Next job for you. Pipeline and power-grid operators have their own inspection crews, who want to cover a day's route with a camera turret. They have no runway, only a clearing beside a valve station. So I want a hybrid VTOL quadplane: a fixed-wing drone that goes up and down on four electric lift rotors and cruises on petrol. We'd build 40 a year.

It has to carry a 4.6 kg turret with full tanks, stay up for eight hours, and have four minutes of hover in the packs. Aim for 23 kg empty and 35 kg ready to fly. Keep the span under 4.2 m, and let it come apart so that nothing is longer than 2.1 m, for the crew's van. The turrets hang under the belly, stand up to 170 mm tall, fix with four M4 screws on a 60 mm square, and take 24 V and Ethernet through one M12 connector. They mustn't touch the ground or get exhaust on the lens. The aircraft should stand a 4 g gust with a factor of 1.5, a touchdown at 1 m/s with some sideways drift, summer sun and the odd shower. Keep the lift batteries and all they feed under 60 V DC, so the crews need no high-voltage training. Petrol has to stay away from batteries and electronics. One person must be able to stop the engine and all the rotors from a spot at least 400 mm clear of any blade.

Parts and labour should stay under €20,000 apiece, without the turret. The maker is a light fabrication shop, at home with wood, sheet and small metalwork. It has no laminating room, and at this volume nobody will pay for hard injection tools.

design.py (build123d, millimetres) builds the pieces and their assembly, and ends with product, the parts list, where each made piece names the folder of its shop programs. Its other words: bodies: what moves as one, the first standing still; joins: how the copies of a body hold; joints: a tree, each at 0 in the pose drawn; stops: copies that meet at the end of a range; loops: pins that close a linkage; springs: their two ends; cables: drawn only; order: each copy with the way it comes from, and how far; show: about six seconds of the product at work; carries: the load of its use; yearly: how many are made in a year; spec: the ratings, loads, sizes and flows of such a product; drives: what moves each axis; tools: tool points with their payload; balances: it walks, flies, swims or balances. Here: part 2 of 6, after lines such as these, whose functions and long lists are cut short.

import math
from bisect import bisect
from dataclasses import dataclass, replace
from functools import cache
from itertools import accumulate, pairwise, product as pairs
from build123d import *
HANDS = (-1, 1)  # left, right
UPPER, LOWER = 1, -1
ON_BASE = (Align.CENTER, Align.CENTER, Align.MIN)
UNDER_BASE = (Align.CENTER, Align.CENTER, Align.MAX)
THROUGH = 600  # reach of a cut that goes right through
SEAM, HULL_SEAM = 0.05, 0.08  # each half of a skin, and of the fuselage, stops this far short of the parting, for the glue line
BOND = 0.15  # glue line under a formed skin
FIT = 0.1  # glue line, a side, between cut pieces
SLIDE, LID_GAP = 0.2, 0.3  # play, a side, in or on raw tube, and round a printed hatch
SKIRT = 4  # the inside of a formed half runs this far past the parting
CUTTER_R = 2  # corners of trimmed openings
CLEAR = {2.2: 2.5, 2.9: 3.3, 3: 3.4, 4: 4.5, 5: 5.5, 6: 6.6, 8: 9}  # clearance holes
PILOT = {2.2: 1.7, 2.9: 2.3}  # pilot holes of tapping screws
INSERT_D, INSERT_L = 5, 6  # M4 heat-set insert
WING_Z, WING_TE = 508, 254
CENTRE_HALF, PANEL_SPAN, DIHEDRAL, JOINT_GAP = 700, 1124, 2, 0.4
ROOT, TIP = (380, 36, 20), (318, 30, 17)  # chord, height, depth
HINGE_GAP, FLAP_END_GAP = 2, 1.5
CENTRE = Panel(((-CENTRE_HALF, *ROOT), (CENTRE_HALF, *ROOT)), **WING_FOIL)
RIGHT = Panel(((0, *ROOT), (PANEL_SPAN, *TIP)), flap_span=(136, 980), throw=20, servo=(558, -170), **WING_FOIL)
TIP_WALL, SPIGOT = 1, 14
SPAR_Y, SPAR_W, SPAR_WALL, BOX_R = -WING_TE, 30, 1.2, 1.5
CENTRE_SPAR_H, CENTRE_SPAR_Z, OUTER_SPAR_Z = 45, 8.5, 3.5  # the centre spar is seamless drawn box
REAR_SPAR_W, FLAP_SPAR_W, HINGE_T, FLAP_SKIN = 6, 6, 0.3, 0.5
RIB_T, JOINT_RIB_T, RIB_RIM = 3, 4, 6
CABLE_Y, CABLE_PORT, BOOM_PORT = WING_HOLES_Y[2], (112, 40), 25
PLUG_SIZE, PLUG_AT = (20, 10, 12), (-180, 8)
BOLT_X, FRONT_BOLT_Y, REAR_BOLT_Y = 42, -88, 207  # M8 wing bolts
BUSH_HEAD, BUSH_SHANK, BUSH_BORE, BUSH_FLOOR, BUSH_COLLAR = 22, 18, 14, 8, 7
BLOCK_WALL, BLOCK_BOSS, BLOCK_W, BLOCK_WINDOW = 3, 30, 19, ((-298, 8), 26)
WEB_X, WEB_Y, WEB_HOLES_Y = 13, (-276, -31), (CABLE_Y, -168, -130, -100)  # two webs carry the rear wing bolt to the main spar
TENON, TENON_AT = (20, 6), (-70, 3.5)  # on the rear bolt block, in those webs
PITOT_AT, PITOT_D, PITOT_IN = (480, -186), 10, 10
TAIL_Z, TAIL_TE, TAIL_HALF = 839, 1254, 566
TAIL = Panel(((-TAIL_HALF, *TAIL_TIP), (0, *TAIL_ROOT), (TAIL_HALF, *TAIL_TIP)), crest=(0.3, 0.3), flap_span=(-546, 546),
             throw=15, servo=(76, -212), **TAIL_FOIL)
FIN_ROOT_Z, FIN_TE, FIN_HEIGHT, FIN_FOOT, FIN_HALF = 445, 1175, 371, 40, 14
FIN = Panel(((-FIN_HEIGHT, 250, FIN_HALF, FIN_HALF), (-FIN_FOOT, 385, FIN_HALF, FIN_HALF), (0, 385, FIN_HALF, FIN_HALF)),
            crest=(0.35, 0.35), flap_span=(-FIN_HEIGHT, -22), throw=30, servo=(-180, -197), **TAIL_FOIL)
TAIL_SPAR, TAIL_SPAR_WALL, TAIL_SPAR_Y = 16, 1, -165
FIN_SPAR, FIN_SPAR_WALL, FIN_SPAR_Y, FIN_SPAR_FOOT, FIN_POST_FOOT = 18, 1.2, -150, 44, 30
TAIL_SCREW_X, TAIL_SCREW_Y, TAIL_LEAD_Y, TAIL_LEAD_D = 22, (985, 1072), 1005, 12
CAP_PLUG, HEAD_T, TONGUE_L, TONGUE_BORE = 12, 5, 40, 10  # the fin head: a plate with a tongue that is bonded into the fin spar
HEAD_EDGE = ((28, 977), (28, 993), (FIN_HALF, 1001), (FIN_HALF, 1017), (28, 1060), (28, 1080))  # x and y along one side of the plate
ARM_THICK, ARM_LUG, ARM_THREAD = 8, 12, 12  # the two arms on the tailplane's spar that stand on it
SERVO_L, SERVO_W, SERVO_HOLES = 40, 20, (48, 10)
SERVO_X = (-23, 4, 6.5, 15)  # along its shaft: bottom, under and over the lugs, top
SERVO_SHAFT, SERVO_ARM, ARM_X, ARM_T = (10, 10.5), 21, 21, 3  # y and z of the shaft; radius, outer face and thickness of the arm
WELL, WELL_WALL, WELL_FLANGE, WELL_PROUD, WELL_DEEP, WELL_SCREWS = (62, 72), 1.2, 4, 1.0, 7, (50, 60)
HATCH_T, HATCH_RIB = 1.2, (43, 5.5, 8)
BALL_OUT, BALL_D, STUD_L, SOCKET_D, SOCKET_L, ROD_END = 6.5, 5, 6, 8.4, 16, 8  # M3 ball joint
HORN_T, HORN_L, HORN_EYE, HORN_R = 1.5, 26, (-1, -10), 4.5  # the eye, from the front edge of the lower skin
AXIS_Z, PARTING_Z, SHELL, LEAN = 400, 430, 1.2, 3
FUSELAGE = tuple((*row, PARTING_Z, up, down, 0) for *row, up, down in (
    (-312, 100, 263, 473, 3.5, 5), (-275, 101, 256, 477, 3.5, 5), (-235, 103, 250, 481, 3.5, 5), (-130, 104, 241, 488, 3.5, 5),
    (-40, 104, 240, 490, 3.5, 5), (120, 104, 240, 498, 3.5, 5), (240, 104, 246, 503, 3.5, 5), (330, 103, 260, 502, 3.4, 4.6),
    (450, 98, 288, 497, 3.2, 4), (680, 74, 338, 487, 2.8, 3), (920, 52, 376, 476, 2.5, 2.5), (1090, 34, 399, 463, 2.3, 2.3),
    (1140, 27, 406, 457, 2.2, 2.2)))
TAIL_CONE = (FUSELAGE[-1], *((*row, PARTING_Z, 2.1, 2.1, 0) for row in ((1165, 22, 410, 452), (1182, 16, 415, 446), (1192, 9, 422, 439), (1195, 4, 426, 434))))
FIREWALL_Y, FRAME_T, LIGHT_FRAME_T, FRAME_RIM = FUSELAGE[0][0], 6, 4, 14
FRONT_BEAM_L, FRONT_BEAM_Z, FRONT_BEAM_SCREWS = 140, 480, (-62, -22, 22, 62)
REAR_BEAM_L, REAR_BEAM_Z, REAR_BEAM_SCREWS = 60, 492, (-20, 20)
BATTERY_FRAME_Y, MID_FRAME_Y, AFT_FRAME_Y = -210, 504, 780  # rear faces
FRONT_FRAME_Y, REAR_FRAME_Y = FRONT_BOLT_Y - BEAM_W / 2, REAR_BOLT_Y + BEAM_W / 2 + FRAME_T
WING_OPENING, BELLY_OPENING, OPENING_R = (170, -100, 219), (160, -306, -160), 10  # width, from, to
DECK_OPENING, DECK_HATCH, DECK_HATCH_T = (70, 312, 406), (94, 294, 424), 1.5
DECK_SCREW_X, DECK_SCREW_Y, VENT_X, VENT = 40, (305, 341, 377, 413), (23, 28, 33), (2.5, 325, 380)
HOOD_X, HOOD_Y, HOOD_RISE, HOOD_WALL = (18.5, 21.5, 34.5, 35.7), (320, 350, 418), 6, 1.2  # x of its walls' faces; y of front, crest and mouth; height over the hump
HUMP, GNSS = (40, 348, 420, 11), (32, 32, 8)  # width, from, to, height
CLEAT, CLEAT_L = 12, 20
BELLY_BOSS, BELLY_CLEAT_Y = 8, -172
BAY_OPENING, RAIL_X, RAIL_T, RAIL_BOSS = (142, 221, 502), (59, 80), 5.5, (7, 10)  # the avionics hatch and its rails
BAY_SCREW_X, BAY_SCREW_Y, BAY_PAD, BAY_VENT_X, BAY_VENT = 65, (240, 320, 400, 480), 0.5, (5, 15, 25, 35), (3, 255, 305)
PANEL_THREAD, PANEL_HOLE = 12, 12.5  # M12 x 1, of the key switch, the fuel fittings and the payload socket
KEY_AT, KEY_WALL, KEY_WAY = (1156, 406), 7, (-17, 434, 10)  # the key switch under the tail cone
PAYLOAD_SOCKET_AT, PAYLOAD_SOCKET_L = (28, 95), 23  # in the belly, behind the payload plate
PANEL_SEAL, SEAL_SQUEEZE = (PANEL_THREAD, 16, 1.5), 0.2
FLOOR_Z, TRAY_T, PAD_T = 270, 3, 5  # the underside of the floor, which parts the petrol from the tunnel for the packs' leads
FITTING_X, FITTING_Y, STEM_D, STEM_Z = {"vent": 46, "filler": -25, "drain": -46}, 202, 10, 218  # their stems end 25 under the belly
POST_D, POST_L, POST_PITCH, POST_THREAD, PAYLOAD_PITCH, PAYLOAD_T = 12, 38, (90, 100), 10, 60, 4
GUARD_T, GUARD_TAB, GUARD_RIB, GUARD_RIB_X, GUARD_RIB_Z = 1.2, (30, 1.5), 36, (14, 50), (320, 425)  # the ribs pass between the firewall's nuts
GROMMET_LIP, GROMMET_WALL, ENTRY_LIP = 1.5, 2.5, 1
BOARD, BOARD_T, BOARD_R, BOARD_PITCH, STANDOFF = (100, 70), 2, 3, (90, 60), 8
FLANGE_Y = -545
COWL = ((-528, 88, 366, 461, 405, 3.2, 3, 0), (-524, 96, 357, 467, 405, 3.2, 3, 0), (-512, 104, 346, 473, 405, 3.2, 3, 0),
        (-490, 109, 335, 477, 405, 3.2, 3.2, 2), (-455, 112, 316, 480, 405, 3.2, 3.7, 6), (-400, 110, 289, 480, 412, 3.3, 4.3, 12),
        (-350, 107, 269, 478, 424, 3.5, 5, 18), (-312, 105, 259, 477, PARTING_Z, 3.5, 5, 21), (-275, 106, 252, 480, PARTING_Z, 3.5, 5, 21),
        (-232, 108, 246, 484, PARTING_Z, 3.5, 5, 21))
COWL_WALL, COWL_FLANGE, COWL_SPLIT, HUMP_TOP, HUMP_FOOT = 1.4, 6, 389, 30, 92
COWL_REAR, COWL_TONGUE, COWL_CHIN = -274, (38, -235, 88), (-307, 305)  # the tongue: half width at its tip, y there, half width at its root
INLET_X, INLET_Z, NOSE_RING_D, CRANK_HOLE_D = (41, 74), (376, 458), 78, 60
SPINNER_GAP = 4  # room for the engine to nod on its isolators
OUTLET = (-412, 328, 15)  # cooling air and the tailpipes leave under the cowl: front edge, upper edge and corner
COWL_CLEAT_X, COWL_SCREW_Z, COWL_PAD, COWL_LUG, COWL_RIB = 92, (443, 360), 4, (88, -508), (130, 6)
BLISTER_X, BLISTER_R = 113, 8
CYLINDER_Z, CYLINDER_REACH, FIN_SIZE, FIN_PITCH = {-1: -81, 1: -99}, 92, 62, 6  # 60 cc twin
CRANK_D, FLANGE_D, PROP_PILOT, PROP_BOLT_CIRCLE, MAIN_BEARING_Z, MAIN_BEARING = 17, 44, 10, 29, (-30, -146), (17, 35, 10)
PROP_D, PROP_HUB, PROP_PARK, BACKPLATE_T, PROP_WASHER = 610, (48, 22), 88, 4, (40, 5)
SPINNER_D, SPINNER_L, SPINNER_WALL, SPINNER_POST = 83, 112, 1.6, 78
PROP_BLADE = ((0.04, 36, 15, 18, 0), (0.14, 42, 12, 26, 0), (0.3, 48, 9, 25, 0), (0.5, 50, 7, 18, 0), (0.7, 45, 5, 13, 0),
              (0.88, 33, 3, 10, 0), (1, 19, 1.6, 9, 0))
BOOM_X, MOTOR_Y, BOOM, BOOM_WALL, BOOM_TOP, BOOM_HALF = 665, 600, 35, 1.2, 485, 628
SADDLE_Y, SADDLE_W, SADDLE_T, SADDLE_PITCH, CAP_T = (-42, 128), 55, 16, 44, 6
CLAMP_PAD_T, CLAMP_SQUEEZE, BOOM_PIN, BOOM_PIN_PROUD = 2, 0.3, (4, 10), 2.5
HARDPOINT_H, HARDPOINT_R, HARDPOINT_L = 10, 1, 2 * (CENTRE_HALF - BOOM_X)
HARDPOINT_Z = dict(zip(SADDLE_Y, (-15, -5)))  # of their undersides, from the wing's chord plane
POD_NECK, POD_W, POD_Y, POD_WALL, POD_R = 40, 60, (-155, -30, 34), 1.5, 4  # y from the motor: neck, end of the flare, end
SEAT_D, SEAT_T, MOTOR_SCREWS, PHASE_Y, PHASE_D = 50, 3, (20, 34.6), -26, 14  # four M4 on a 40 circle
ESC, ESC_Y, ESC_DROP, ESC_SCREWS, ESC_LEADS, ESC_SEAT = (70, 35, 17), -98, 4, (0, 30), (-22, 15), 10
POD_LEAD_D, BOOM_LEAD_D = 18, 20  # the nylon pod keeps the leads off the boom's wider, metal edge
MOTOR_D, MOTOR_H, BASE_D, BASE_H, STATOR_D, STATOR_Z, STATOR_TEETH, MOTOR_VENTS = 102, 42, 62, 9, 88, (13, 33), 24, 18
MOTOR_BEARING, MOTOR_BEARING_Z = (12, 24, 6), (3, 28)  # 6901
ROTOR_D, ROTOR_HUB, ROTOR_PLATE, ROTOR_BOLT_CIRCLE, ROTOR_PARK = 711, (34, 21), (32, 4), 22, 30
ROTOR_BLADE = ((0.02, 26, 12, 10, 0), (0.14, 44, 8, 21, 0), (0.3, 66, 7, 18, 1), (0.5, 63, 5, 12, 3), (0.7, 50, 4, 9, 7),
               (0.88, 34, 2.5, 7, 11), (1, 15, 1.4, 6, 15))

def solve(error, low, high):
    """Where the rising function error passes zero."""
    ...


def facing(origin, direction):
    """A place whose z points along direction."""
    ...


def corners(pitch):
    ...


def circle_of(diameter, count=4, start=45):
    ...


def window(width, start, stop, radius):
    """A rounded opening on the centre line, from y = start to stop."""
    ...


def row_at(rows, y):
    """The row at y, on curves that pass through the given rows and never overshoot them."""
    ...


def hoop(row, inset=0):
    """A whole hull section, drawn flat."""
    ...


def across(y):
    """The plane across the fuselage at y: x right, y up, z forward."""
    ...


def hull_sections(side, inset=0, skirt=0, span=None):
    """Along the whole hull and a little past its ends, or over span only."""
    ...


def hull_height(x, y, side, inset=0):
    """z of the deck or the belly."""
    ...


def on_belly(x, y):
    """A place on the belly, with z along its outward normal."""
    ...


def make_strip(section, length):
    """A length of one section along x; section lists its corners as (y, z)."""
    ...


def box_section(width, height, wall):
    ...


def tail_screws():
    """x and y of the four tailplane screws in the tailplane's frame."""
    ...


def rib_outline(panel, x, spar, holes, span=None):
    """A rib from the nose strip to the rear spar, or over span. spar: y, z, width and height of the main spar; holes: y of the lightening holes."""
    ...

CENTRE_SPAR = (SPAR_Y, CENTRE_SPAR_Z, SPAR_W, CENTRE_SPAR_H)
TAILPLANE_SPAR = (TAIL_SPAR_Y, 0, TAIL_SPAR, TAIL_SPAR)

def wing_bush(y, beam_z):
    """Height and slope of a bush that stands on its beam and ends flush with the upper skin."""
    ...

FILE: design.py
FRONT_BUSH, REAR_BUSH = wing_bush(FRONT_BOLT_Y, FRONT_BEAM_Z), wing_bush(REAR_BOLT_Y, REAR_BEAM_Z)


@cache
def make_bush(height, slope):
    with BuildPart() as bush:
        Cylinder(BUSH_SHANK / 2, height, align=ON_BASE)
        chamfer(bush.edges().sort_by(Axis.Z)[0], 0.5)
        with Locations((0, 0, height - BUSH_COLLAR)):
            Cylinder(BUSH_HEAD / 2, 2 * BUSH_COLLAR, align=ON_BASE)
        split(bisect_by=Plane(Pos(0, 0, height) * Rot(slope, 0, 0)), keep=Keep.BOTTOM)
        with Locations((0, 0, BUSH_FLOOR)):
            Cylinder(BUSH_BORE / 2, THROUGH, align=ON_BASE, mode=Mode.SUBTRACT)
        Hole(CLEAR[8] / 2)
    return bush.part


@cache
def make_bolt_block(front):
    """Fills the wing round a bush, and ties it to the main spar (front) or is tenoned between the two webs (rear)."""
    y, beam_z, bush = (FRONT_BOLT_Y, FRONT_BEAM_Z, FRONT_BUSH) if front else (REAR_BOLT_Y, REAR_BEAM_Z, REAR_BUSH)
    y -= WING_TE
    with BuildSketch() as plan:
        if front:
            with Locations((0, y)):
                Circle(BLOCK_BOSS / 2)
            add(window(BLOCK_W, y, SPAR_Y + SPAR_W / 2 + BLOCK_WALL, 1))
            add(window(BLOCK_W - 2 * BLOCK_WALL, y + BLOCK_BOSS / 2, SPAR_Y - SPAR_W / 2 - BLOCK_WALL, 3), mode=Mode.SUBTRACT)
        else:
            add(window(2 * (WEB_X - FIT), TENON_AT[0] - TENON[0] / 2 - BLOCK_WALL, WEB_Y[1], 1))
            add(window(2 * (WEB_X - 1.5 * BLOCK_WALL), TENON_AT[0] - TENON[0] / 2, y - BLOCK_BOSS / 2, 3), mode=Mode.SUBTRACT)
    with BuildPart() as block:
        extrude(Plane.YZ * CENTRE.outline(0, CENTRE.skin + BOND, -10), THROUGH, both=True)
        extrude(plan.sketch, THROUGH, both=True, mode=Mode.INTERSECT)
        if front:
            with BuildSketch(Plane.YZ):
                with Locations(CENTRE_SPAR[:2]):
                    RectangleRounded(SPAR_W + 2 * BOND, CENTRE_SPAR_H + 2 * BOND, BOX_R)
                with Locations(BLOCK_WINDOW[0]):
                    Circle(BLOCK_WINDOW[1] / 2)
            extrude(amount=THROUGH, both=True, mode=Mode.SUBTRACT)
        else:
            for hand in HANDS:
                with BuildSketch(Plane.YZ.offset(hand * (WEB_X - FIT))), Locations(TENON_AT):
                    SlotOverall(*TENON)
                extrude(amount=hand * RIB_T)
        with Locations((0, y, beam_z - WING_Z + bush[0] - BUSH_COLLAR)):
            Cylinder(BUSH_HEAD / 2 + FIT, THROUGH, align=ON_BASE, mode=Mode.SUBTRACT)
            Hole(BUSH_SHANK / 2 + FIT)
    return block.part


@cache
def make_hardpoint():
    """Lies in the windows of two boom ribs; a saddle comes up through the skin, and is bolted to it metal to metal."""
    with BuildPart() as bar:
        Box(HARDPOINT_L, SADDLE_T, HARDPOINT_H, align=ON_BASE)
        fillet(bar.edges().filter_by(Axis.X), HARDPOINT_R)
        with GridLocations(SADDLE_PITCH, 0, 2, 1):
            Hole(5 / 2)
    return bar.part


@cache
def make_wing_plug(male):
    """A keyed six-pole connector, mating along x."""
    width, height, length = PLUG_SIZE
    with BuildPart() as plug:
        with Locations((length / 2 if male else -length / 2 - 1, 0, 0)):
            Box(length, width, height)
        with BuildSketch(Plane.YZ):
            Trapezoid(width - (3.4 if male else 3), height - (3.4 if male else 3), 75)
        extrude(amount=-length / 2, mode=Mode.ADD if male else Mode.SUBTRACT)
    return plug.part


def make_pitot():
    """Its flange is bonded to the wing's underside."""
    front, rear = (CENTRE.height(0, PITOT_AT[1] + k * PITOT_D, LOWER) for k in HANDS)
    with BuildPart() as pitot:
        with Locations((0, 0, PITOT_IN)):
            Cylinder(PITOT_D / 2, PITOT_IN + 48, align=UNDER_BASE)
        with Locations(Pos(0, 0, -BOND) * Rot(round(math.degrees(math.atan2(rear - front, 2 * PITOT_D))), 0, 0)):
            Cylinder(PITOT_D + 2, 1.5, align=UNDER_BASE)
        with Locations(facing((0, 0, -44), (0, -1, 0))):
            Cylinder(3, 64, align=ON_BASE)
            with Locations((0, 0, 64)):
                Cone(3, 1.5, 6, align=ON_BASE)
                Cylinder(1, 30, mode=Mode.SUBTRACT)
    return pitot.part


WING = Pos(0, WING_TE, WING_Z)
PANELS = {hand: WING * Pos(hand * (CENTRE_HALF + JOINT_GAP), 0, ROOT[1]) * Rot(0, -hand * DIHEDRAL, 0) * Pos(0, 0, -ROOT[1]) for hand in HANDS}
TAILPLANE = Pos(0, TAIL_TE, TAIL_Z)
UPRIGHT = Plane((0, FIN_TE, FIN_ROOT_Z), x_dir=(0, 0, -1), z_dir=(1, 0, 0)).location
CAP_Z = FIN_ROOT_Z + FIN_HEIGHT + BOND


def head_outline():
    with BuildSketch() as plate:
        Polygon(*HEAD_EDGE, *[(-x, y) for x, y in HEAD_EDGE[::-1]], align=None)
        fillet(plate.vertices(), 6)
    return Pos(0, -FIN_TE - FIN_SPAR_Y) * plate.sketch


def head_holes():
    """x and y, from the fin spar's axis, and diameter."""
    holes = [*((x, y + TAIL_TE, CLEAR[4]) for x, y in tail_screws()), (0, TAIL_LEAD_Y, TAIL_LEAD_D)]
    return [(x, y - FIN_TE - FIN_SPAR_Y, d) for x, y, d in holes] + [(0, 0, TONGUE_BORE)]


TONGUE = FIN_SPAR - 2 * (FIN_SPAR_WALL + BOND)


def make_fin_head():
    """One piece of metal from the fin's spar to the tailplane's."""
    with BuildPart() as head:
        extrude(head_outline(), HEAD_T, dir=(0, 0, 1))
        with BuildSketch():
            RectangleRounded(TONGUE, TONGUE, 1)
        extrude(amount=-TONGUE_L)
        for x, y, diameter in head_holes():
            with Locations((x, y)):
                Hole(diameter / 2)
    return head.part


ARM_FOOT = CAP_Z + HEAD_T - TAIL_Z
ARM_THREADS = [facing((y - TAIL_TE, ARM_FOOT, ARM_THICK / 2), (0, -1, 0)) for y in TAIL_SCREW_Y]


@cache
def make_tail_arm():
    """Closes round the tailplane's spar."""
    front, rear = (y - TAIL_TE for y in TAIL_SCREW_Y)
    start, stop = front - ARM_LUG / 2, TAIL_SPAR_Y + TAIL_SPAR / 2 + RIB_RIM
    with BuildPart() as arm:
        with BuildSketch():
            add(rib_outline(TAIL, TAIL_SCREW_X + ARM_THICK / 2, TAILPLANE_SPAR, [], (start - 1, TAIL.bay)))
            Polygon((start, -20), (stop, -20), (stop, 20), (rear + 6, 20), (rear - 8, 2), (start, -2), align=None, mode=Mode.INTERSECT)
            with Locations((front, ARM_FOOT), (rear, ARM_FOOT)):
                Rectangle(ARM_LUG, ARM_LUG / 2, align=(Align.CENTER, Align.MIN))
        extrude(amount=ARM_THICK)
        with Locations(*ARM_THREADS):
            Hole(4 / 2, ARM_THREAD)
    return arm.part


def make_fin_cap():
    """Plugs the top of the fin, and fairs it to the tailplane ahead of the fin head and behind it."""
    top = FIN.span[0]
    level = Pos(0, FIN_TE, CAP_Z) * Rot(0, 0, 90)
    with BuildPart() as cap:
        extrude(level * FIN.outline(top, 0, FIN.bay), TAIL_Z - CAP_Z, dir=(0, 0, 1))
        tailplane = TAIL.sections(lambda x: TAIL.outline(x, -2 * BOND, -10), -2 * FIN_HALF, 2 * FIN_HALF)
        loft([TAILPLANE * section for section in tailplane], ruled=True, mode=Mode.SUBTRACT)
        extrude(level * FIN.outline(top, FIN.skin + BOND, FIN.bay - REAR_SPAR_W - BOND), CAP_PLUG, dir=(0, 0, -1))
        extrude(Pos(0, 0, CAP_Z - FIT) * window(THROUGH, HEAD_EDGE[0][1] - SLIDE, HEAD_EDGE[-1][1] + SLIDE, 1), THROUGH, mode=Mode.SUBTRACT)
        with BuildSketch():
            add([window(TAIL_LEAD_D + 2, TAIL_LEAD_Y - 48, TAIL_LEAD_Y + 7, 6), window(TAIL_LEAD_D, HEAD_EDGE[-1][1] - 42, HEAD_EDGE[-1][1] + 14, 5)])
            with Locations((0, FIN_TE + FIN_SPAR_Y)):
                Rectangle(FIN_SPAR + 2 * BOND, FIN_SPAR + 2 * BOND)
        extrude(amount=2 * THROUGH, mode=Mode.SUBTRACT)
    return cap.part


# ======================================================================== Control surfaces: two skins on a foam core, hinged by a fabric strip

class Flap:
    """The sizes of a panel's control surface, in the panel's frame."""

    def __init__(self, panel):
        self.panel = panel
        self.start = panel.flap_span[0] + FLAP_END_GAP
        self.length = panel.flap_span[1] - FLAP_END_GAP - self.start
        self.front = -panel.flap + HINGE_GAP / 2
        self.heel = self.front + round(self.room(self.front) * math.tan(math.radians(panel.throw + 2)), 1)
        self.hinge = Vector(self.start + self.length / 2, -panel.flap, self.roof(-panel.flap) - HINGE_T / 2)
        self.horn_x = panel.servo[0] + ARM_X - HORN_T
        self.cores = [(self.start + RIB_T, self.horn_x), (self.horn_x + HORN_T, self.start + self.length - RIB_T)]  # each side of the horn
        self.under = Pos(self.heel, self.floor(self.heel)) * Rot(0, 0, self.tilt(LOWER)) * Pos(0, -FLAP_SKIN)  # the lower skin, in a rib's plane
        self.eye = tuple((self.under * Pos(HORN_EYE)).position)[:2]

    def roof(self, y):
        return self.panel.rear(y, UPPER, self.panel.skin + BOND)

    def floor(self, y):
        return self.panel.rear(y, LOWER, FLAP_SKIN)

    def room(self, y):
        return self.roof(y) - self.floor(y)

    def end(self, thickness):
        """y at which the skins are that far apart."""
        return round(solve(lambda y: thickness - self.room(y), self.front, 5), 1)

    def tilt(self, side):
        return -side * math.degrees(math.atan(self.panel.slope[side < 0]))

    def width(self, side):
        return round((self.end(FIT) - (self.front if side == UPPER else self.heel)) / math.cos(math.radians(self.tilt(side))), 1)

    def spar(self):
        """Its front leans back, so that the gap under the hinge can close by the throw."""
        return [(self.front, self.roof(self.front) - HINGE_T), (self.heel, self.floor(self.heel)),
                (self.heel + FLAP_SPAR_W, self.floor(self.heel + FLAP_SPAR_W)), (self.front + FLAP_SPAR_W, self.roof(self.front + FLAP_SPAR_W) - HINGE_T)]

    def core(self):
        top, bottom, end = self.front + FLAP_SPAR_W + FIT, self.heel + FLAP_SPAR_W + FIT, self.end(1.5)
        return [(top, self.roof(top)), (bottom, self.floor(bottom)), (end, self.floor(end)), (end, self.roof(end))]

    def skin_place(self, side):
        if side == UPPER:
            return Pos(self.start, self.front, self.roof(self.front)) * Rot(self.tilt(side), 0, 0)
        return Pos(self.start, self.heel, self.floor(self.heel)) * Rot(self.tilt(side), 0, 0) * Pos(0, 0, -FLAP_SKIN)

    def strip_place(self):
        y = self.panel.bay - REAR_SPAR_W
        return Pos(self.start, y, self.roof(y)) * Rot(self.tilt(UPPER), 0, 0) * Pos(0, 0, -HINGE_T)


AILERON, ELEVATOR, RUDDER = Flap(RIGHT), Flap(TAIL), Flap(FIN)


@cache
def make_flap_skin(flap, side):
    with BuildPart() as skin:
        Box(flap.length, flap.width(side), FLAP_SKIN, align=Align.MIN)
        if side == LOWER:
            with Locations((flap.horn_x - flap.start - BOND, 0, 0)):
                Box(HORN_T + 2 * BOND, HORN_L + BOND, FLAP_SKIN, align=Align.MIN, mode=Mode.SUBTRACT)
    return skin.part


@cache
def make_flap_hinge(flap):
    with BuildPart() as strip:
        Box(flap.length, REAR_SPAR_W + HINGE_GAP + FLAP_SPAR_W, HINGE_T, align=Align.MIN)
    return strip.part


@cache
def make_flap_spar(flap):
    return make_strip(flap.spar(), flap.length)


@cache
def make_flap_core(flap, k):
    return make_strip(flap.core(), flap.cores[k][1] - flap.cores[k][0])


def make_wedge_rib(corners_of_rib):
    with BuildPart() as rib:
        with BuildSketch():
            with BuildLine():
                Polyline(*corners_of_rib, close=True)
            make_face()
        extrude(amount=RIB_T)
    return rib.part


@cache
def make_flap_rib(flap):
    return make_wedge_rib(flap.core())


@cache
def make_bay_rib(panel):
    """Closes the fixed trailing edge beside a control surface."""
    return make_wedge_rib([(y, panel.rear(y, side, panel.skin + BOND)) for y, side in
                           ((panel.bay + FIT, UPPER), (panel.bay + FIT, LOWER), (-10, LOWER), (-10, UPPER))])


# ======================================================================== Servos and linkages

@cache
def make_horn(flap):
    """A rib of the control surface, whose blade comes out through a slot in the lower skin and hooks under the spar."""
    y, z = HORN_EYE
    blade = ((0, FLAP_SKIN), (y - HORN_R + 0.5, z + 2), (y + 2, z - HORN_R + 0.5), (HORN_L, 0), (HORN_L, FLAP_SKIN))
    with BuildPart() as horn:
        with BuildSketch():
            with BuildLine():
                Polyline(*flap.core()[:2], *((flap.under * Pos(point)).position for point in blade), *flap.core()[2:], close=True)
            make_face()
            with Locations(flap.eye):
                Circle(HORN_R)
                Circle(3.2 / 2, mode=Mode.SUBTRACT)
        extrude(amount=HORN_T)
    return horn.part


@cache
def make_servo_well():
    """The frame that is bonded into the skin, between two ribs; the hatch lies flush in it."""
    with BuildPart() as well:
        with BuildSketch(Plane.XY.offset(-BOND)):
            RectangleRounded(WELL[0] + 2 * WELL_FLANGE, WELL[1] + 2 * WELL_FLANGE, 2 * WELL_FLANGE)
        extrude(amount=-WELL_PROUD)
        with BuildSketch(Plane.XY.offset(-BOND)):
            RectangleRounded(*WELL, WELL_FLANGE)
        extrude(amount=WELL_DEEP + BOND)
        with BuildSketch():
            RectangleRounded(WELL[0] - 2 * WELL_WALL, WELL[1] - 2 * WELL_WALL, WELL_FLANGE - WELL_WALL)
        extrude(amount=2 * WELL_DEEP, both=True, mode=Mode.SUBTRACT)
        with BuildSketch():
            RectangleRounded(WELL[0] - WELL_WALL, WELL[1] - WELL_WALL, WELL_FLANGE)
            Rectangle(WELL_SCREWS[0] - 6, THROUGH, mode=Mode.SUBTRACT)
            Rectangle(THROUGH, WELL_SCREWS[1] - 6, mode=Mode.SUBTRACT)
            with Locations(*corners(WELL_SCREWS)):
                Circle(PILOT[2.2] / 2, mode=Mode.SUBTRACT)
        extrude(amount=WELL_DEEP)
    return well.part


SERVO_SCREWS = [facing((SERVO_X[2], y, SERVO_SHAFT[1] + z), (1, 0, 0)) for y, z in corners(SERVO_HOLES)]


@cache
def make_servo_hatch():
    """The servo is screwed to its two posts, and comes out with it; a rib takes each post's load to the corner screws."""
    with BuildPart() as hatch:
        with BuildSketch():
            RectangleRounded(WELL[0] - 2 * (WELL_WALL + LID_GAP), WELL[1] - 2 * (WELL_WALL + LID_GAP), WELL_FLANGE - WELL_WALL)
            with Locations(*corners(WELL_SCREWS)):
                Circle(CLEAR[2.2] / 2, mode=Mode.SUBTRACT)
            with Locations((ARM_X - ARM_T / 2, SERVO_SHAFT[0])):
                RectangleRounded(ARM_T + 2, 32, 1, mode=Mode.SUBTRACT)
        extrude(amount=-HATCH_T)
        with Locations(*[(SERVO_X[1], end * (SERVO_HOLES[0] / 2 + BOND), 0) for end in HANDS]):
            Box(9, SERVO_HOLES[0] - SERVO_L, SERVO_W, align=(Align.MAX, Align.CENTER, Align.MIN))
        with Locations(*[(0, end * (SERVO_HOLES[0] - SERVO_L / 2 + HATCH_RIB[1] / 2), 0) for end in HANDS]):
            Box(*HATCH_RIB, align=ON_BASE)
        with Locations(*SERVO_SCREWS):
            Cylinder(PILOT[2.9] / 2, 14, align=UNDER_BASE, mode=Mode.SUBTRACT)
    return hatch.part


@cache
def make_servo():
    bottom, under, over, top = SERVO_X
    with BuildPart() as case:
        with BuildSketch(Plane.YZ.offset(bottom)), Locations((0, SERVO_SHAFT[1])):
            RectangleRounded(SERVO_L, SERVO_W, 1.5)
        extrude(amount=top - bottom)
        with BuildSketch(Plane.YZ.offset(under)), Locations((0, SERVO_SHAFT[1])):
            RectangleRounded(SERVO_HOLES[0] + 6, SERVO_W - 1, 2)
            with Locations(*corners(SERVO_HOLES)):
                Circle(CLEAR[3] / 2, mode=Mode.SUBTRACT)
        extrude(amount=over - under)
        with Locations(facing((ARM_X - ARM_T - 0.5, *SERVO_SHAFT), (1, 0, 0))):
            Cylinder(7, 3, align=UNDER_BASE)
            Hole(3, 8)
    return case.part


def lever_outline():
    """A servo arm or throttle lever that hangs along -y from its hub, tapped M3 at its end."""
    with BuildSketch() as lever:
        Circle(6)
        Polygon((-5, 0), (-3.5, -SERVO_ARM), (3.5, -SERVO_ARM), (5, 0), align=None)
        with Locations((0, -SERVO_ARM)):
            Circle(3.5)
            Circle(3 / 2, mode=Mode.SUBTRACT)
    return lever.sketch


@cache
def make_servo_arm():
    with BuildPart() as arm:
        extrude(Plane.YZ.offset(ARM_X) * Pos(*SERVO_SHAFT) * lever_outline(), ARM_T, dir=(-1, 0, 0))
        with Locations(facing((ARM_X - ARM_T, *SERVO_SHAFT), (1, 0, 0))):
            Cylinder(2.97, 8, align=UNDER_BASE)
    return arm.part


@cache
def make_ball_stud():
    with BuildPart() as stud:
        Sphere(BALL_D / 2)
        Cylinder(1.2, BALL_OUT, align=UNDER_BASE)
        with BuildSketch(Plane.XY.offset(-BALL_OUT)):
            RegularPolygon(2.75, 6, major_radius=False)
        extrude(amount=2)
        with Locations((0, 0, -BALL_OUT)):
            Cylinder(3 / 2, STUD_L, align=UNDER_BASE)
    return stud.part


@cache
def make_ball_socket():
    with BuildPart() as socket:
        Cylinder(SOCKET_D / 2, 6.6)
        with Locations(facing((SOCKET_L, 0, 0), (1, 0, 0))):
            Cylinder(2.75, SOCKET_L - 2, align=UNDER_BASE)
            Hole(3 / 2, SOCKET_L - 5)
        Sphere(BALL_D / 2 + 0.04, mode=Mode.SUBTRACT)
        Cylinder(2, BALL_OUT, align=UNDER_BASE, mode=Mode.SUBTRACT)
    return socket.part


# ======================================================================== Standard parts

# Heads by thread: diameter, height, key
HEADS = {"ISO4762": {3: (5.5, 3, 2.5), 4: (7, 4, 3), 5: (8.5, 5, 4), 6: (10, 6, 5), 8: (13, 8, 6)},
         "ISO7380": {3: (5.7, 1.65, 2), 4: (7.6, 2.2, 2.5), 5: (9.5, 2.75, 3), 6: (10.5, 3.3, 4), 8: (14, 4.4, 5)},
         "ISO10642": {3: (6.72, 1.86, 2), 5: (11.2, 3.1, 3)},
         "TAPPING": {2.2: (4.2, 1.8, 1.4), 2.9: (5.5, 2.4, 1.8)}}
NUTS = {3: (5.5, 4), 4: (7, 5), 6: (10, 7)}  # ISO 10511: across flats, height


@cache
def make_screw(name):
    """The head bears on z = 0 (a countersunk one is flush there), and the shank points down."""
    standard, size = name.split()
    d, length = map(float, size.lstrip("M").split("x"))
    head, high, key = HEADS[standard][d]
    top = 0 if standard == "ISO10642" else high
    crown = {"ISO4762": [(d / 2, 0), (head / 2, 0), (head / 2, 0.9 * high), (0.45 * head, high)],
             "ISO7380": [(d / 2, 0), (head / 2, 0), (head / 2, 0.15 * high), (0.43 * head, 0.5 * high), (0.23 * head, high)],
             "TAPPING": [(d / 2, 0), (head / 2, 0), (head / 2, 0.6 * high), (0.33 * head, high)],
             "ISO10642": [(d / 2, -high), (head / 2, 0)]}[standard]
    with BuildPart() as screw:
        with BuildSketch(Plane.XZ):
            Polygon((0, -length), (0.38 * d, -length), (d / 2, 0.12 * d - length), *crown, (0, top), align=None)
        revolve(axis=Axis.Z)
        with BuildSketch(Plane.XY.offset(top)):
            RegularPolygon(key / 2, 6, major_radius=False)
        extrude(amount=-0.55 * high, mode=Mode.SUBTRACT)
    return screw.part


@cache
def make_lock_nut(d):
    flats, high = NUTS[d]
    with BuildPart() as nut:
        with BuildSketch():
            RegularPolygon(flats / 2, 6, major_radius=False)
        extrude(amount=0.65 * high)
        Cylinder(0.45 * flats, high, align=ON_BASE)
        Hole(d / 2)
    return nut.part


@cache
def make_jam_nut():
    """ISO 4032, M3."""
    with BuildPart() as nut:
        with BuildSketch():
            RegularPolygon(2.75, 6, major_radius=False)
            Circle(3 / 2, mode=Mode.SUBTRACT)
        extrude(amount=2.4)
    return nut.part


@cache
def make_panel_nut():
    """ISO 4035, M12 x 1."""
    with BuildPart() as nut:
        Cylinder(8.9, 6, align=ON_BASE)
        with BuildSketch(Plane.XY.offset(0.5)):
            RegularPolygon(9, 6, major_radius=False)
        extrude(amount=5)
        Hole(PANEL_THREAD / 2)
    return nut.part


@cache
def make_ring(bore, outside, height, align=ON_BASE):
    """A washer, an insert or a shielded ball bearing."""
    with BuildPart() as ring:
        Cylinder(outside / 2, height, align=align)
        Hole(bore / 2)
    return ring.part


@cache
def make_pin(diameter, length, align=ON_BASE):
    """A dowel or a threaded rod."""
    with BuildPart() as pin:
        Cylinder(diameter / 2, length, align=align)
        chamfer(pin.edges().filter_by(GeomType.CIRCLE), diameter / 10)
    return pin.part


@cache
def make_grommet(hole, wall):
    """An open rubber grommet in a wall that lies under z = 0; its inner lip is tapered to push through."""
    with BuildPart() as grommet:
        Cylinder(hole / 2, wall, align=UNDER_BASE)
        Cylinder(hole / 2 + GROMMET_LIP, GROMMET_LIP, align=ON_BASE)
        with Locations((0, 0, -wall)):
            Cone(hole / 2 - 0.5, hole / 2 + GROMMET_LIP / 2, GROMMET_LIP, align=UNDER_BASE)
        Hole(hole / 2 - GROMMET_WALL)
    return grommet.part


@cache
def make_standoff():
    with BuildPart() as standoff:
        with BuildSketch():
            RegularPolygon(2.75, 6, major_radius=False)
        extrude(amount=STANDOFF)
        Cylinder(3 / 2, STANDOFF, align=UNDER_BASE)
        with Locations((0, 0, STANDOFF)):
            Hole(3 / 2, 6)
    return standoff.part


# ======================================================================== Fuselage shells, hatches and cowl

def fin_slot():
    with BuildSketch() as slot:
        add(Pos(0, FIN_TE) * Rot(0, 0, 90) * FIN.outline(0, -1.5 * BOND, FIN.bay + CUTTER_R))
        fillet(slot.vertices().group_by(Axis.Y)[-1], CUTTER_R)
        with Locations((0, FIN_TE - FIN.size(0)[0] + CUTTER_R / 2)):
            Circle(CUTTER_R)
    return slot.sketch

def deck_screws():
    return [(hand * DECK_SCREW_X, y) for y in DECK_SCREW_Y for hand in HANDS]


def shell_trim(side):
    with BuildSketch() as trim:
        if side == UPPER:
            add([window(*WING_OPENING, CUTTER_R), window(*DECK_OPENING, OPENING_R / 2), fin_slot()])
            with Locations(*deck_screws()):
                Circle(CLEAR[4] / 2)
        else:
            add([window(*BELLY_OPENING, OPENING_R), window(*BAY_OPENING, OPENING_R)])
            with Locations(*corners(POST_PITCH)):
                Circle(POST_D / 2 + BOND)
            with Locations(*FITTINGS_AT):
                Circle(STEM_D / 2 + GROMMET_WALL)
    return trim.sketch


FITTINGS_AT = [(x, FITTING_Y) for x in FITTING_X.values()]
PAYLOAD_HOLE = on_belly(*PAYLOAD_SOCKET_AT)


def make_shell(side):
    with BuildPart() as shell:
        loft(hull_sections(side))
        split(bisect_by=across(FIREWALL_Y + BOND), keep=Keep.BOTTOM)
        split(bisect_by=across(FUSELAGE[-1][0]))
        loft(hull_sections(side, SHELL, SKIRT), mode=Mode.SUBTRACT)
        split(bisect_by=Plane((0, 0, PARTING_Z + side * HULL_SEAM), z_dir=(0, 0, side)))
        extrude(Pos(0, 0, PARTING_Z) * shell_trim(side), THROUGH, dir=(0, 0, side), mode=Mode.SUBTRACT)
        if side == LOWER:
            with Locations(PAYLOAD_HOLE):
                Cylinder(PANEL_HOLE / 2, 8 * SHELL, mode=Mode.SUBTRACT)
    return shell.part


def make_tail_cone():
    """The key switch screws into a nut that lies in a pocket in its floor, well behind the rotors."""
    start, first = TAIL_CONE[0][0], TAIL_CONE[0]
    with BuildPart() as cone:
        loft([across(row[0]) * hoop(row) for row in TAIL_CONE])
        extrude(across(start) * hoop(first, SHELL + BOND), SPIGOT / 2, dir=(0, -1, 0))
        with BuildPart(mode=Mode.SUBTRACT):
            loft([across(start - SPIGOT) * hoop(first, 2.5 * SHELL), across(start) * hoop(first, 2.5 * SHELL),
                  *(across(row[0]) * hoop(row, 1.5 * SHELL) for row in TAIL_CONE[1:3])], ruled=True)
            with Locations((0, *KEY_AT)):
                Cylinder(PANEL_THREAD + 1, KEY_WALL + 4, align=ON_BASE, mode=Mode.SUBTRACT)
        with Locations((0, *KEY_AT)):
            Cylinder(PANEL_SEAL[1] / 2 + 1, KEY_WALL, align=ON_BASE)
            Cylinder(PANEL_HOLE / 2, 2 * KEY_WALL, align=ON_BASE, mode=Mode.SUBTRACT)
        with BuildSketch(Plane.XY.offset(KEY_AT[1] + KEY_WALL)), Locations((0, KEY_AT[0])):
            RegularPolygon(9 + SLIDE, 6, major_radius=False)
        extrude(amount=KEY_WALL, mode=Mode.SUBTRACT)
    return cone.part


def hull_patch(side, outside, inside, outline):
    """The part of a layer of the hull, between two insets, that lies over outline."""
    box = outline.bounding_box()
    spans = [(box.min.Y - margin, box.max.Y + margin) if box.size.Y < 200 else None for margin in (5, 7)]
    with BuildPart() as patch:
        loft(hull_sections(side, outside, 0, spans[0]))
        extrude(outline, THROUGH, dir=(0, 0, 1), mode=Mode.INTERSECT)
        loft(hull_sections(side, inside, SKIRT, spans[1]), mode=Mode.SUBTRACT)
    return patch.part


def deck_seat(x, y):
    """z of the flat under a deck hatch screw."""
    return round(hull_height(x, y, UPPER, -BOND - DECK_HATCH_T) + 0.8, 1)


HUMP_Y = (HUMP[1] + HUMP[2]) / 2
HUMP_Z = round(hull_height(0, HUMP_Y, UPPER)) + HUMP[3]


def hood_section(inset):
    """Corners (y, z) of a hood over the deck hatch's slots, or with inset of its inside, which runs out aft."""
    front, crest, rear = HOOD_Y
    foot, top, end = HUMP_Z - 2 * HUMP[3] - inset, HUMP_Z + HOOD_RISE - inset, rear + 2 * inset
    return [(front + inset, foot), (front + inset, HUMP_Z - HOOD_RISE / 2 - inset), (crest, top), (end, top), (end, foot)]


def make_deck_hatch():
    """It carries the satellite receiver under its hump, and lets the avionics' warm air out through six slots under two hoods."""
    width, start, stop, high = HUMP
    with BuildPart() as hatch:
        with Locations((0, HUMP_Y, HUMP_Z)):
            Box(width, stop - start, 2 * high, align=UNDER_BASE)
        fillet(hatch.edges().filter_by_position(Axis.Z, HUMP_Z - 1.5 * high, HUMP_Z), 4)
        for (near, far), inset, mode in ((HOOD_X[::3], 0, Mode.ADD), (HOOD_X[1:3], HOOD_WALL, Mode.SUBTRACT)):
            with Locations(*[(min(hand * near, hand * far), 0) for hand in HANDS]):
                add(make_strip(hood_section(inset), far - near), mode=mode)
        for x, y in deck_screws():
            with Locations((x, y, deck_seat(x, y))):
                Cylinder(3.5, high, align=UNDER_BASE)
        loft(hull_sections(UPPER, -BOND - DECK_HATCH_T / 2, 0, (DECK_HATCH[1] - 9, DECK_HATCH[2] + 9)), mode=Mode.SUBTRACT)
        add(hull_patch(UPPER, -BOND - DECK_HATCH_T, -BOND, window(*DECK_HATCH, 5)))
        with Locations((0, HUMP_Y, HUMP_Z - DECK_HATCH_T)):
            Box(width - 6, stop - start - 6, 2 * high, align=UNDER_BASE, mode=Mode.SUBTRACT)
        with BuildSketch():
            with Locations(*[(hand * x, (VENT[1] + VENT[2]) / 2) for hand in HANDS for x in VENT_X]):
                SlotOverall(VENT[2] - VENT[1], VENT[0], rotation=90)
        extrude(amount=HUMP_Z - high / 2, mode=Mode.SUBTRACT)  # ends under the hoods' roofs
        with BuildSketch(), Locations(*deck_screws()):
            Circle(CLEAR[2.9] / 2)
        extrude(amount=THROUGH, mode=Mode.SUBTRACT)
    return hatch.part


def make_deck_ring():
    """Bonded under the deck."""
    with BuildSketch() as ring:
        add(window(*DECK_HATCH, 5))
        add(window(*DECK_OPENING, OPENING_R / 2), mode=Mode.SUBTRACT)
        with Locations(*deck_screws()):
            Circle(PILOT[2.9] / 2, mode=Mode.SUBTRACT)
    return hull_patch(UPPER, SHELL + BOND, SHELL + BOND + 6, ring.sketch)


# y of the battery hatch's two screws, and z of the flats under their heads
BELLY_SCREWS = [(y := FIREWALL_Y + FRAME_T + CLEAT / 2, math.floor(hull_height(0, y, LOWER)) - 1), (BELLY_CLEAT_Y, FLOOR_Z - CLEAT - BELLY_BOSS)]


def flush_lid(width, start, stop):
    return hull_patch(LOWER, 0, SHELL, window(width - 2 * LID_GAP, start + LID_GAP, stop - LID_GAP, OPENING_R))


def make_belly_hatch():
    """Flush in the belly, under the lift batteries and the slack of their leads. Its front screw also clamps the guard."""
    (front_y, front_z), (rear_y, rear_z) = BELLY_SCREWS
    foot = math.floor(hull_height(0, rear_y, LOWER)) - 1
    with BuildPart() as hatch:
        add(flush_lid(*BELLY_OPENING))
        with Locations((0, rear_y, foot)):
            Cylinder(6, rear_z + BELLY_BOSS - foot, align=ON_BASE)
            Cylinder(4.2, rear_z - foot, align=ON_BASE, mode=Mode.SUBTRACT)
            Hole(CLEAR[4] / 2)
        with Locations((0, front_y, front_z)):
            Cylinder(5, BELLY_BOSS - GUARD_TAB[1], align=ON_BASE)
            Hole(CLEAR[4] / 2)
    return hatch.part


BAY_SCREWS = {hand: [on_belly(hand * BAY_SCREW_X, y) for y in BAY_SCREW_Y] for hand in HANDS}


def make_avionics_hatch():
    """The whole tray drops out through it."""
    with BuildPart() as hatch:
        add(flush_lid(*BAY_OPENING))
        with Locations(*BAY_SCREWS[-1], *BAY_SCREWS[1]):
            Cylinder(3.5, 2 * BAY_PAD)
            Cylinder(CLEAR[2.9] / 2, 4 * SHELL, mode=Mode.SUBTRACT)
        with BuildSketch():
            with Locations(*[(hand * x, (BAY_VENT[1] + BAY_VENT[2]) / 2) for hand in HANDS for x in BAY_VENT_X]):
                SlotOverall(BAY_VENT[2] - BAY_VENT[1], BAY_VENT[0], rotation=90)
        extrude(amount=THROUGH, mode=Mode.SUBTRACT)
    return hatch.part


def make_hatch_rail(hand):
    """Bonded along one edge of the avionics opening, from frame to frame."""
    start, stop = REAR_FRAME_Y + SLIDE, MID_FRAME_Y - LIGHT_FRAME_T - SLIDE
    plan = Pos(hand * sum(RAIL_X) / 2, 0) * window(RAIL_X[1] - RAIL_X[0], start, stop, 1)
    ridge = [(y, hull_height(RAIL_X[1], y, LOWER, SHELL) + RAIL_T) for k in range(-1, 8) for y in [start + (stop - start) * k / 6]]
    diameter, depth = RAIL_BOSS
    with BuildPart() as rail:
        add(hull_patch(LOWER, SHELL + BOND, SHELL + BOND + RAIL_T, plan))
        with BuildSketch(Plane.YZ):  # blunts the upper edge
            with BuildLine():
                Spline(*ridge)
                Polyline(ridge[-1], (ridge[-1][0], PARTING_Z), (ridge[0][0], PARTING_Z), ridge[0])
            make_face()
        extrude(amount=THROUGH, both=True, mode=Mode.SUBTRACT)
        with Locations(*[place * Pos(0, 0, -depth) for place in BAY_SCREWS[hand]]):
            Cylinder(diameter / 2, depth - RAIL_T, align=ON_BASE)
            Cylinder(PILOT[2.9] / 2, depth, align=ON_BASE, mode=Mode.SUBTRACT)
    return rail.part


def cowl_sections(inset=0, count=16):
    start, stop = COWL[0][0], COWL[-1][0]
    stations = [start + (stop - start) * (k / count) ** 1.8 for k in range(count + 1)]
    return [across(y + inset) * hoop(row_at(COWL, y), inset) for y in stations]


def inlet_outline():
    """Two D-shaped inlets, straight toward the spinner."""
    (inner, outer), (low, high) = INLET_X, INLET_Z
    with BuildSketch() as inlets:
        with BuildLine():
            Polyline((inner + 14, low), (inner, low), (inner, high), (inner + 14, high))
            ThreePointArc((inner + 14, high), (outer, (low + high) / 2), (inner + 14, low))
        make_face()
        fillet(inlets.vertices(), 5)
        mirror(about=Plane.YZ)
    return inlets.sketch


def blister(hand):
    """The place of a plug cap's blister, with z pointing outboard."""
    return facing((hand * BLISTER_X, FLANGE_Y - CYLINDER_Z[hand], COWL_SPLIT), (hand, 0, 0))


COWL_SCREW_Y = FIREWALL_Y - CLEAT / 2
LUG_H = 10
NOSE = across(FLANGE_Y).location * Pos(0, AXIS_Z)


@cache
def whole_cowl():
    face, ring_y = COWL[0][0], FLANGE_Y + SPINNER_GAP
    with BuildPart() as lugs:  # and the bonding flange on the centre line
        with Locations((0, FIREWALL_Y, AXIS_Z)):
            Box(2 * COWL_WALL, THROUGH, THROUGH)
        with Locations((0, COWL_SCREW_Y, COWL_SCREW_Z[1])):  # a rib in each cheek, over the outlet
            Box(THROUGH, *COWL_RIB, align=(Align.CENTER, Align.MAX, Align.CENTER))
        loft(cowl_sections(COWL_FLANGE), mode=Mode.SUBTRACT)
        for hand in HANDS:
            with Locations((hand * COWL_LUG[0], COWL_LUG[1], COWL_SPLIT + LUG_H)):
                Cylinder(6, 6 * LUG_H, align=UNDER_BASE)
                with Locations((hand * 15, 0, 0)):
                    Box(30, 6, 2 * LUG_H, align=UNDER_BASE)
            with Locations(*[facing((hand * COWL_CLEAT_X, COWL_SCREW_Y, z), (hand, 0, 0)) for z in COWL_SCREW_Z]):
                Cylinder(CLEAT / 2 - 0.5, 20, align=ON_BASE)
        loft(cowl_sections(COWL_WALL / 2), mode=Mode.INTERSECT)
    with BuildPart() as cowl:
        loft(cowl_sections())
        with Locations(*map(blister, HANDS)):
            Sphere(BLISTER_R, rotation=(0, 0, 45))
            with Locations((0, 0, 3)):
                Cone(3 * BLISTER_R, BLISTER_R - 2, 10, align=UNDER_BASE)
        with Locations(across(face).location * Pos(0, AXIS_Z)):
            Cone(NOSE_RING_D / 2, NOSE_RING_D / 2 - 1, face - ring_y, align=ON_BASE)
        loft(cowl_sections(COWL_WALL), mode=Mode.SUBTRACT)
        add(lugs.part)
        with Locations(*map(blister, HANDS)):
            Cylinder(BLISTER_R - COWL_WALL, 12, align=UNDER_BASE, mode=Mode.SUBTRACT)
            Cone(BLISTER_R - COWL_WALL, 3, 5.5, align=ON_BASE, mode=Mode.SUBTRACT)
        with Locations(across(ring_y + COWL_WALL).location * Pos(0, AXIS_Z)):
            Cylinder(NOSE_RING_D / 2 - 2 * COWL_WALL, 20, align=UNDER_BASE, mode=Mode.SUBTRACT)
            Cylinder(CRANK_HOLE_D / 2, 20, mode=Mode.SUBTRACT)
        extrude(across(face) * inlet_outline(), 12, both=True, mode=Mode.SUBTRACT)
        with Locations(*[facing((hand * (COWL_CLEAT_X + COWL_PAD), COWL_SCREW_Y, z), (hand, 0, 0)) for hand in HANDS for z in COWL_SCREW_Z]):
            Cylinder(4.1, 20, align=ON_BASE, mode=Mode.SUBTRACT)
            Cylinder(CLEAR[4] / 2, 20, mode=Mode.SUBTRACT)
    return cowl.part


def centre_seam(hand):
    """Upper and lower cowl are each bonded from a left and a right half"""
    return Plane((hand * SEAM, 0, 0), z_dir=(hand, 0, 0))


def make_upper_cowl(hand):
    """Its hump runs back over the deck in a tongue, and is open behind for the cooling air."""
    tip, tip_y, root = COWL_TONGUE
    with BuildPart() as cowl:
        add(whole_cowl())
        split(bisect_by=Plane.XY.offset(COWL_SPLIT))
        with BuildSketch():
            Polygon((-150, COWL_REAR), (-root, COWL_REAR), (-tip, tip_y), (tip, tip_y), (root, COWL_REAR), (150, COWL_REAR), (150, 0), (-150, 0), align=None)
        extrude(amount=THROUGH, mode=Mode.SUBTRACT)
        split(bisect_by=centre_seam(hand))
        with Locations((hand * COWL_LUG[0], COWL_LUG[1], COWL_SPLIT)):
            Cylinder(INSERT_D / 2, LUG_H, align=ON_BASE, mode=Mode.SUBTRACT)
    return cowl.part


def make_lower_cowl(hand):
    with BuildPart() as cowl:
        add(whole_cowl())
        split(bisect_by=Plane.XY.offset(COWL_SPLIT), keep=Keep.BOTTOM)
        with BuildSketch(Plane.YZ):
            Polygon((COWL_CHIN[0], 0), (0, 0), (0, COWL_SPLIT + 1), (COWL_REAR, COWL_SPLIT + 1), COWL_CHIN, align=None)
        extrude(amount=THROUGH, both=True, mode=Mode.SUBTRACT)
        with BuildSketch(Plane.YZ), Locations(OUTLET[:2]):
            RectangleRounded(THROUGH, THROUGH, OUTLET[2], align=(Align.MIN, Align.MAX))
        extrude(amount=THROUGH, both=True, mode=Mode.SUBTRACT)
        split(bisect_by=centre_seam(hand))
        with Locations((hand * COWL_LUG[0], COWL_LUG[1], COWL_SPLIT - COWL_PAD)):
            Cylinder(4, 60, align=UNDER_BASE, mode=Mode.SUBTRACT)
            Cylinder(CLEAR[4] / 2, 2 * COWL_PAD, mode=Mode.SUBTRACT)
    return cowl.part


# ======================================================================== Propeller, spinner and rotors

def blade_sections(rows, diameter, spin):
    """Sections of a blade along +x that thrusts toward +z; spin is 1 if it turns anticlockwise seen from there."""
    sections = []
    for share, chord, thick, pitch, rise in rows:
        nose, tail = spin * 0.46 * chord, -spin * 0.54 * chord
        back = Edge.make_bezier((tail, 0.3), (0, 1.1 * thick), (nose, 0.7 * thick), (nose, 0))
        face = Edge.make_bezier((nose, 0), (nose, -0.5 * thick), (0, -0.3 * thick), (tail, -0.3))
        foil = Face(Wire([back, face, Edge.make_line((tail, -0.3), (tail, 0.3))]))
        sections.append(Pos(share * diameter / 2, 0, rise) * Rot(spin * pitch, 0, 0) * (Plane.YZ * foil))
    return sections


def make_two_blade(rows, diameter, spin, hub, bolt_circle, bolt):
    with BuildPart() as blade:
        loft(blade_sections(rows, diameter, spin))
    with BuildPart() as propeller:
        Cylinder(hub[0] / 2, hub[1], align=ON_BASE)
        with Locations((0, 0, hub[1] / 2)), PolarLocations(0, 2):
            add(blade.part)
        with Locations((0, 0, hub[1])):
            Cylinder(hub[0] / 2, hub[1], align=ON_BASE, mode=Mode.SUBTRACT)
        Hole(PROP_PILOT / 2)
        with Locations(*circle_of(bolt_circle)):
            Hole(CLEAR[bolt] / 2)
    return propeller.part


def make_propeller():
    return make_two_blade(PROP_BLADE, PROP_D, 1, PROP_HUB, PROP_BOLT_CIRCLE, 5)


@cache
def make_rotor(spin):
    return make_two_blade(ROTOR_BLADE, ROTOR_D, spin, ROTOR_HUB, ROTOR_BOLT_CIRCLE, 3)


def ogive(inset):
    radius, length = SPINNER_D / 2 - inset, SPINNER_L - 2 * inset
    with BuildSketch(Plane.XZ) as profile:
        with BuildLine():
            Polyline((0, length), (0, 0), (radius, 0), (radius, BACKPLATE_T))
            Bezier((radius, BACKPLATE_T), (radius, 0.6 * length), (0.25 * radius, length), (0, length))
        make_face()
    return profile.sketch


BACKPLATE_D = SPINNER_D - 2 * (SPINNER_WALL + SLIDE)
SPINNER_SEAT = SPINNER_POST + 8


def make_spinner():
    """Centred on the backplate's rim, and drawn onto the propeller washer's post by one screw."""
    with BuildPart() as spinner:
        revolve(ogive(0), Axis.Z)
        with BuildPart(mode=Mode.SUBTRACT):
            revolve(ogive(SPINNER_WALL), Axis.Z)
            with Locations((0, 0, SPINNER_POST)):
                Cylinder(6, SPINNER_L, align=ON_BASE, mode=Mode.SUBTRACT)
        with BuildSketch(Plane.YZ):
            RectangleRounded(PROP_HUB[0] - 6, 2 * (BACKPLATE_T + PROP_HUB[1] + 1), 3)
        extrude(amount=SPINNER_D, both=True, mode=Mode.SUBTRACT)
        Hole(CLEAR[3] / 2)
        with Locations((0, 0, SPINNER_SEAT)):
            Cylinder(3, SPINNER_L, align=ON_BASE, mode=Mode.SUBTRACT)
    return spinner.part


# ======================================================================== Booms and lift drives

def pod_flank(hand):
    """The place of a speed controller on a pod's flared flank: x toward the motor, z outward."""
    neck, flare, _ = POD_Y
    slope = (POD_W - POD_NECK) / 2 / (flare - neck)
    return Plane((hand * (POD_NECK / 2 + slope * (ESC_Y - neck)), ESC_Y, -ESC_DROP), x_dir=(hand * slope, 1, 0), z_dir=(hand, -slope, 0)).location


def pod_plan(inset, start, stop):
    neck, flare, _ = POD_Y
    waist = POD_NECK / 2 + (POD_W - POD_NECK) / 2 * (start - neck) / (flare - neck) - inset
    side = [(waist, start), (POD_W / 2 - inset, flare), (POD_W / 2 - inset, stop)]
    with BuildSketch() as plan:
        Polygon(*side, *[(-x, y) for x, y in side[::-1]], align=None)
        fillet(plan.vertices().filter_by_position(Axis.Y, flare, flare), 60)
        fillet(plan.vertices().group_by(Axis.Y)[-1], POD_R + 1 - inset)
    return plan.sketch


def seat_outline(play=0):
    """A disc under the motor, with a lobe round the way of the three phase wires."""
    with BuildSketch() as outline:
        Circle(SEAT_D / 2 + play)
        with Locations((0, PHASE_Y)):
            Circle(PHASE_D / 2 + SEAT_T + play)
    return outline.sketch


@cache
def make_pod(hand):
    """The flared sleeve on a boom's end, with y toward the end; its controller sits on the flank toward hand."""
    neck, _, end = POD_Y
    bore = BOOM + 2 * BOND
    with BuildPart() as room:
        extrude(pod_plan(POD_WALL, neck + 30, BOOM_HALF - MOTOR_Y - 6), POD_NECK / 2 - POD_WALL, both=True)
        rims = room.edges().group_by(Axis.Z)
        fillet([edge for edge in rims[0] + rims[-1] if edge.center().Y > neck + 31], POD_R - POD_WALL)
        with Locations(pod_flank(hand)), Locations(*[(x, 0) for x in ESC_SCREWS]):
            Cylinder(4, 30, mode=Mode.SUBTRACT)
    with BuildPart() as pod:
        extrude(pod_plan(0, neck, end), POD_NECK / 2, both=True)
        rims = pod.edges().group_by(Axis.Z)
        fillet([edge for edge in rims[0] + rims[-1] if edge.center().Y > neck + 1], POD_R)
        add(room.part, mode=Mode.SUBTRACT)
        with BuildSketch(across(BOOM_HALF - MOTOR_Y)):
            RectangleRounded(bore, bore, BOX_R)
        extrude(amount=THROUGH, mode=Mode.SUBTRACT)
        extrude(seat_outline(BOND), POD_NECK, mode=Mode.SUBTRACT)
        with Locations(*corners(MOTOR_SCREWS)):
            Cylinder(4, POD_NECK, align=UNDER_BASE, mode=Mode.SUBTRACT)
        with Locations(pod_flank(hand)):
            with Locations(*[(x, 0) for x in ESC_SCREWS]):
                Cylinder(PILOT[2.9] / 2, 30, mode=Mode.SUBTRACT)
            with Locations(*[(x, 0) for x in ESC_LEADS]):
                Cylinder(POD_LEAD_D / 2, 30, mode=Mode.SUBTRACT)
    return pod.part


@cache
def make_controller():
    with BuildPart() as case:
        Box(*ESC, align=ON_BASE)
        fillet(case.edges().filter_by(Axis.X), 1.5)
        with Locations((ESC[0] / 2, 0, 2)):
            Box(5, ESC[1] - 8, 8, align=(Align.MIN, Align.CENTER, Align.MIN))
        with Locations(*[(x, 0, ESC[2]) for x in ESC_SCREWS]):
            CounterBoreHole(CLEAR[2.9] / 2, 3.1, ESC[2] - ESC_SEAT)
    return case.part


@cache
def make_motor_bell():
    """The outrunner's bell with its magnets and shaft."""
    bore, _, width = MOTOR_BEARING
    skirt, shoulder = BASE_H + 1, MOTOR_BEARING_Z[1] + width
    with BuildPart() as bell:
        with BuildSketch(Plane.XZ):
            Polygon((0, 1), (7.5, 1), (7.5, MOTOR_BEARING_Z[0]), (bore / 2, MOTOR_BEARING_Z[0]), (bore / 2, shoulder), (7.5, shoulder),
                    (7.5, shoulder + 0.5), (16, shoulder + 0.5), (18, MOTOR_H - 3), (STATOR_D / 2 + 4, MOTOR_H - 3), (STATOR_D / 2 + 4, STATOR_Z[1]),
                    (STATOR_D / 2 + 0.5, STATOR_Z[1]), (STATOR_D / 2 + 0.5, STATOR_Z[0]), (STATOR_D / 2 + 4, STATOR_Z[0]), (STATOR_D / 2 + 4, skirt),
                    (MOTOR_D / 2 - 1, skirt), (MOTOR_D / 2, skirt + 1), (MOTOR_D / 2, MOTOR_H - 2), (MOTOR_D / 2 - 2, MOTOR_H),
                    (PROP_PILOT / 2, MOTOR_H), (PROP_PILOT / 2, MOTOR_H + 5), (PROP_PILOT / 2 - 1, MOTOR_H + 6), (0, MOTOR_H + 6), align=None)
        revolve(axis=Axis.Z)
        with Locations((0, 0, MOTOR_H - 5)), PolarLocations(MOTOR_D / 2, MOTOR_VENTS):
            Box(10, 11, 3, mode=Mode.SUBTRACT)
        with Locations(*[(x, y, MOTOR_H) for x, y in circle_of(ROTOR_BOLT_CIRCLE)]):
            Hole(3 / 2, 7)
    return bell.part


@cache
def make_motor_base():
    _, seat, width = MOTOR_BEARING
    low, high = MOTOR_BEARING_Z
    with BuildPart() as base:
        with BuildSketch(Plane.XZ):
            Polygon((seat / 2, 0), (BASE_D / 2 - 1, 0), (BASE_D / 2, 1), (BASE_D / 2, BASE_H), (15, BASE_H), (15, high + width), (seat / 2, high + width),
                    (seat / 2, high), (seat / 2 - 2, high), (seat / 2 - 2, low + width), (seat / 2, low + width), align=None)
        revolve(axis=Axis.Z)
        with Locations(*corners(MOTOR_SCREWS)):
            Hole(4 / 2)
    return base.part


def wound_stator(hub, diameter, teeth):
    with BuildSketch() as stator:
        Circle(0.35 * diameter)
        with PolarLocations(0.42 * diameter, teeth):
            Rectangle(0.17 * diameter, 1.8 * diameter / teeth)
        Circle(diameter / 2, mode=Mode.INTERSECT)
        Circle(hub / 2, mode=Mode.SUBTRACT)
    return stator.sketch


@cache
def make_motor_stator():
    with BuildPart() as stator:
        extrude(Pos(0, 0, STATOR_Z[0]) * wound_stator(30, STATOR_D, STATOR_TEETH), STATOR_Z[1] - STATOR_Z[0])
        with PolarLocations(22.5, 8):
            Hole(5.5)
    return stator.part


@cache
def make_motor_seat():
    """Passes the motor's thrust and heat through the pod to the boom."""
    with BuildPart() as seat:
        with BuildSketch():
            add(seat_outline())
            Circle(9, mode=Mode.SUBTRACT)
            with Locations(*corners(MOTOR_SCREWS)):
                Circle(CLEAR[4] / 2, mode=Mode.SUBTRACT)
            with Locations((0, PHASE_Y)):
                Circle(PHASE_D / 2, mode=Mode.SUBTRACT)
        extrude(amount=SEAT_T)
    return seat.part


@cache
def make_rotor_plate():
    diameter, thickness = ROTOR_PLATE
    with BuildPart() as plate:
        Cylinder(diameter / 2, thickness, align=ON_BASE)
        chamfer(plate.edges().sort_by(Axis.Z)[-1], 0.5)
        Hole(6 / 2)
        with Locations(*[(x, y, thickness) for x, y in circle_of(ROTOR_BOLT_CIRCLE)]):
            CounterSinkHole(CLEAR[3] / 2, HEADS["ISO10642"][3][0] / 2, counter_sink_angle=90)
    return plate.part


def boom_holes(hand):
    """Point, outward direction and diameter of each hole in a boom's walls."""
    holes = [((0, CABLE_Y + WING_TE, BOOM / 2), (0, 0, 1), BOOM_PORT), ((0, SADDLE_Y[1], BOOM / 2), (0, 0, 1), BOOM_PIN[0] + FIT)]
    for end in HANDS:
        holes.append(((0, end * (MOTOR_Y + PHASE_Y), BOOM / 2), (0, 0, 1), PHASE_D))
        for x, y in corners(MOTOR_SCREWS):
            holes += [((x, end * MOTOR_Y + y, BOOM / 2), (0, 0, 1), CLEAR[4]), ((x, end * MOTOR_Y + y, -BOOM / 2), (0, 0, -1), 8)]
        holes += [((hand * BOOM / 2, end * (MOTOR_Y + ESC_Y + y), -ESC_DROP), (hand, 0, 0), BOOM_LEAD_D) for y in ESC_LEADS]
    return holes


def make_boom(hand):
    with BuildPart() as boom:
        extrude(Plane.XZ * box_section(BOOM, BOOM, BOOM_WALL), BOOM_HALF, both=True)
        for point, outward, diameter in boom_holes(hand):
            with Locations(facing(point, outward)):
                Cylinder(diameter / 2, 3 * BOOM_WALL, align=UNDER_BASE, mode=Mode.SUBTRACT)
    return boom.part


SADDLE_LEGS = BOOM + CLAMP_PAD_T - CLAMP_SQUEEZE


def saddle_top(y):
    """Height of a saddle over the boom."""
    return WING_Z + HARDPOINT_Z[y] - BOOM_TOP
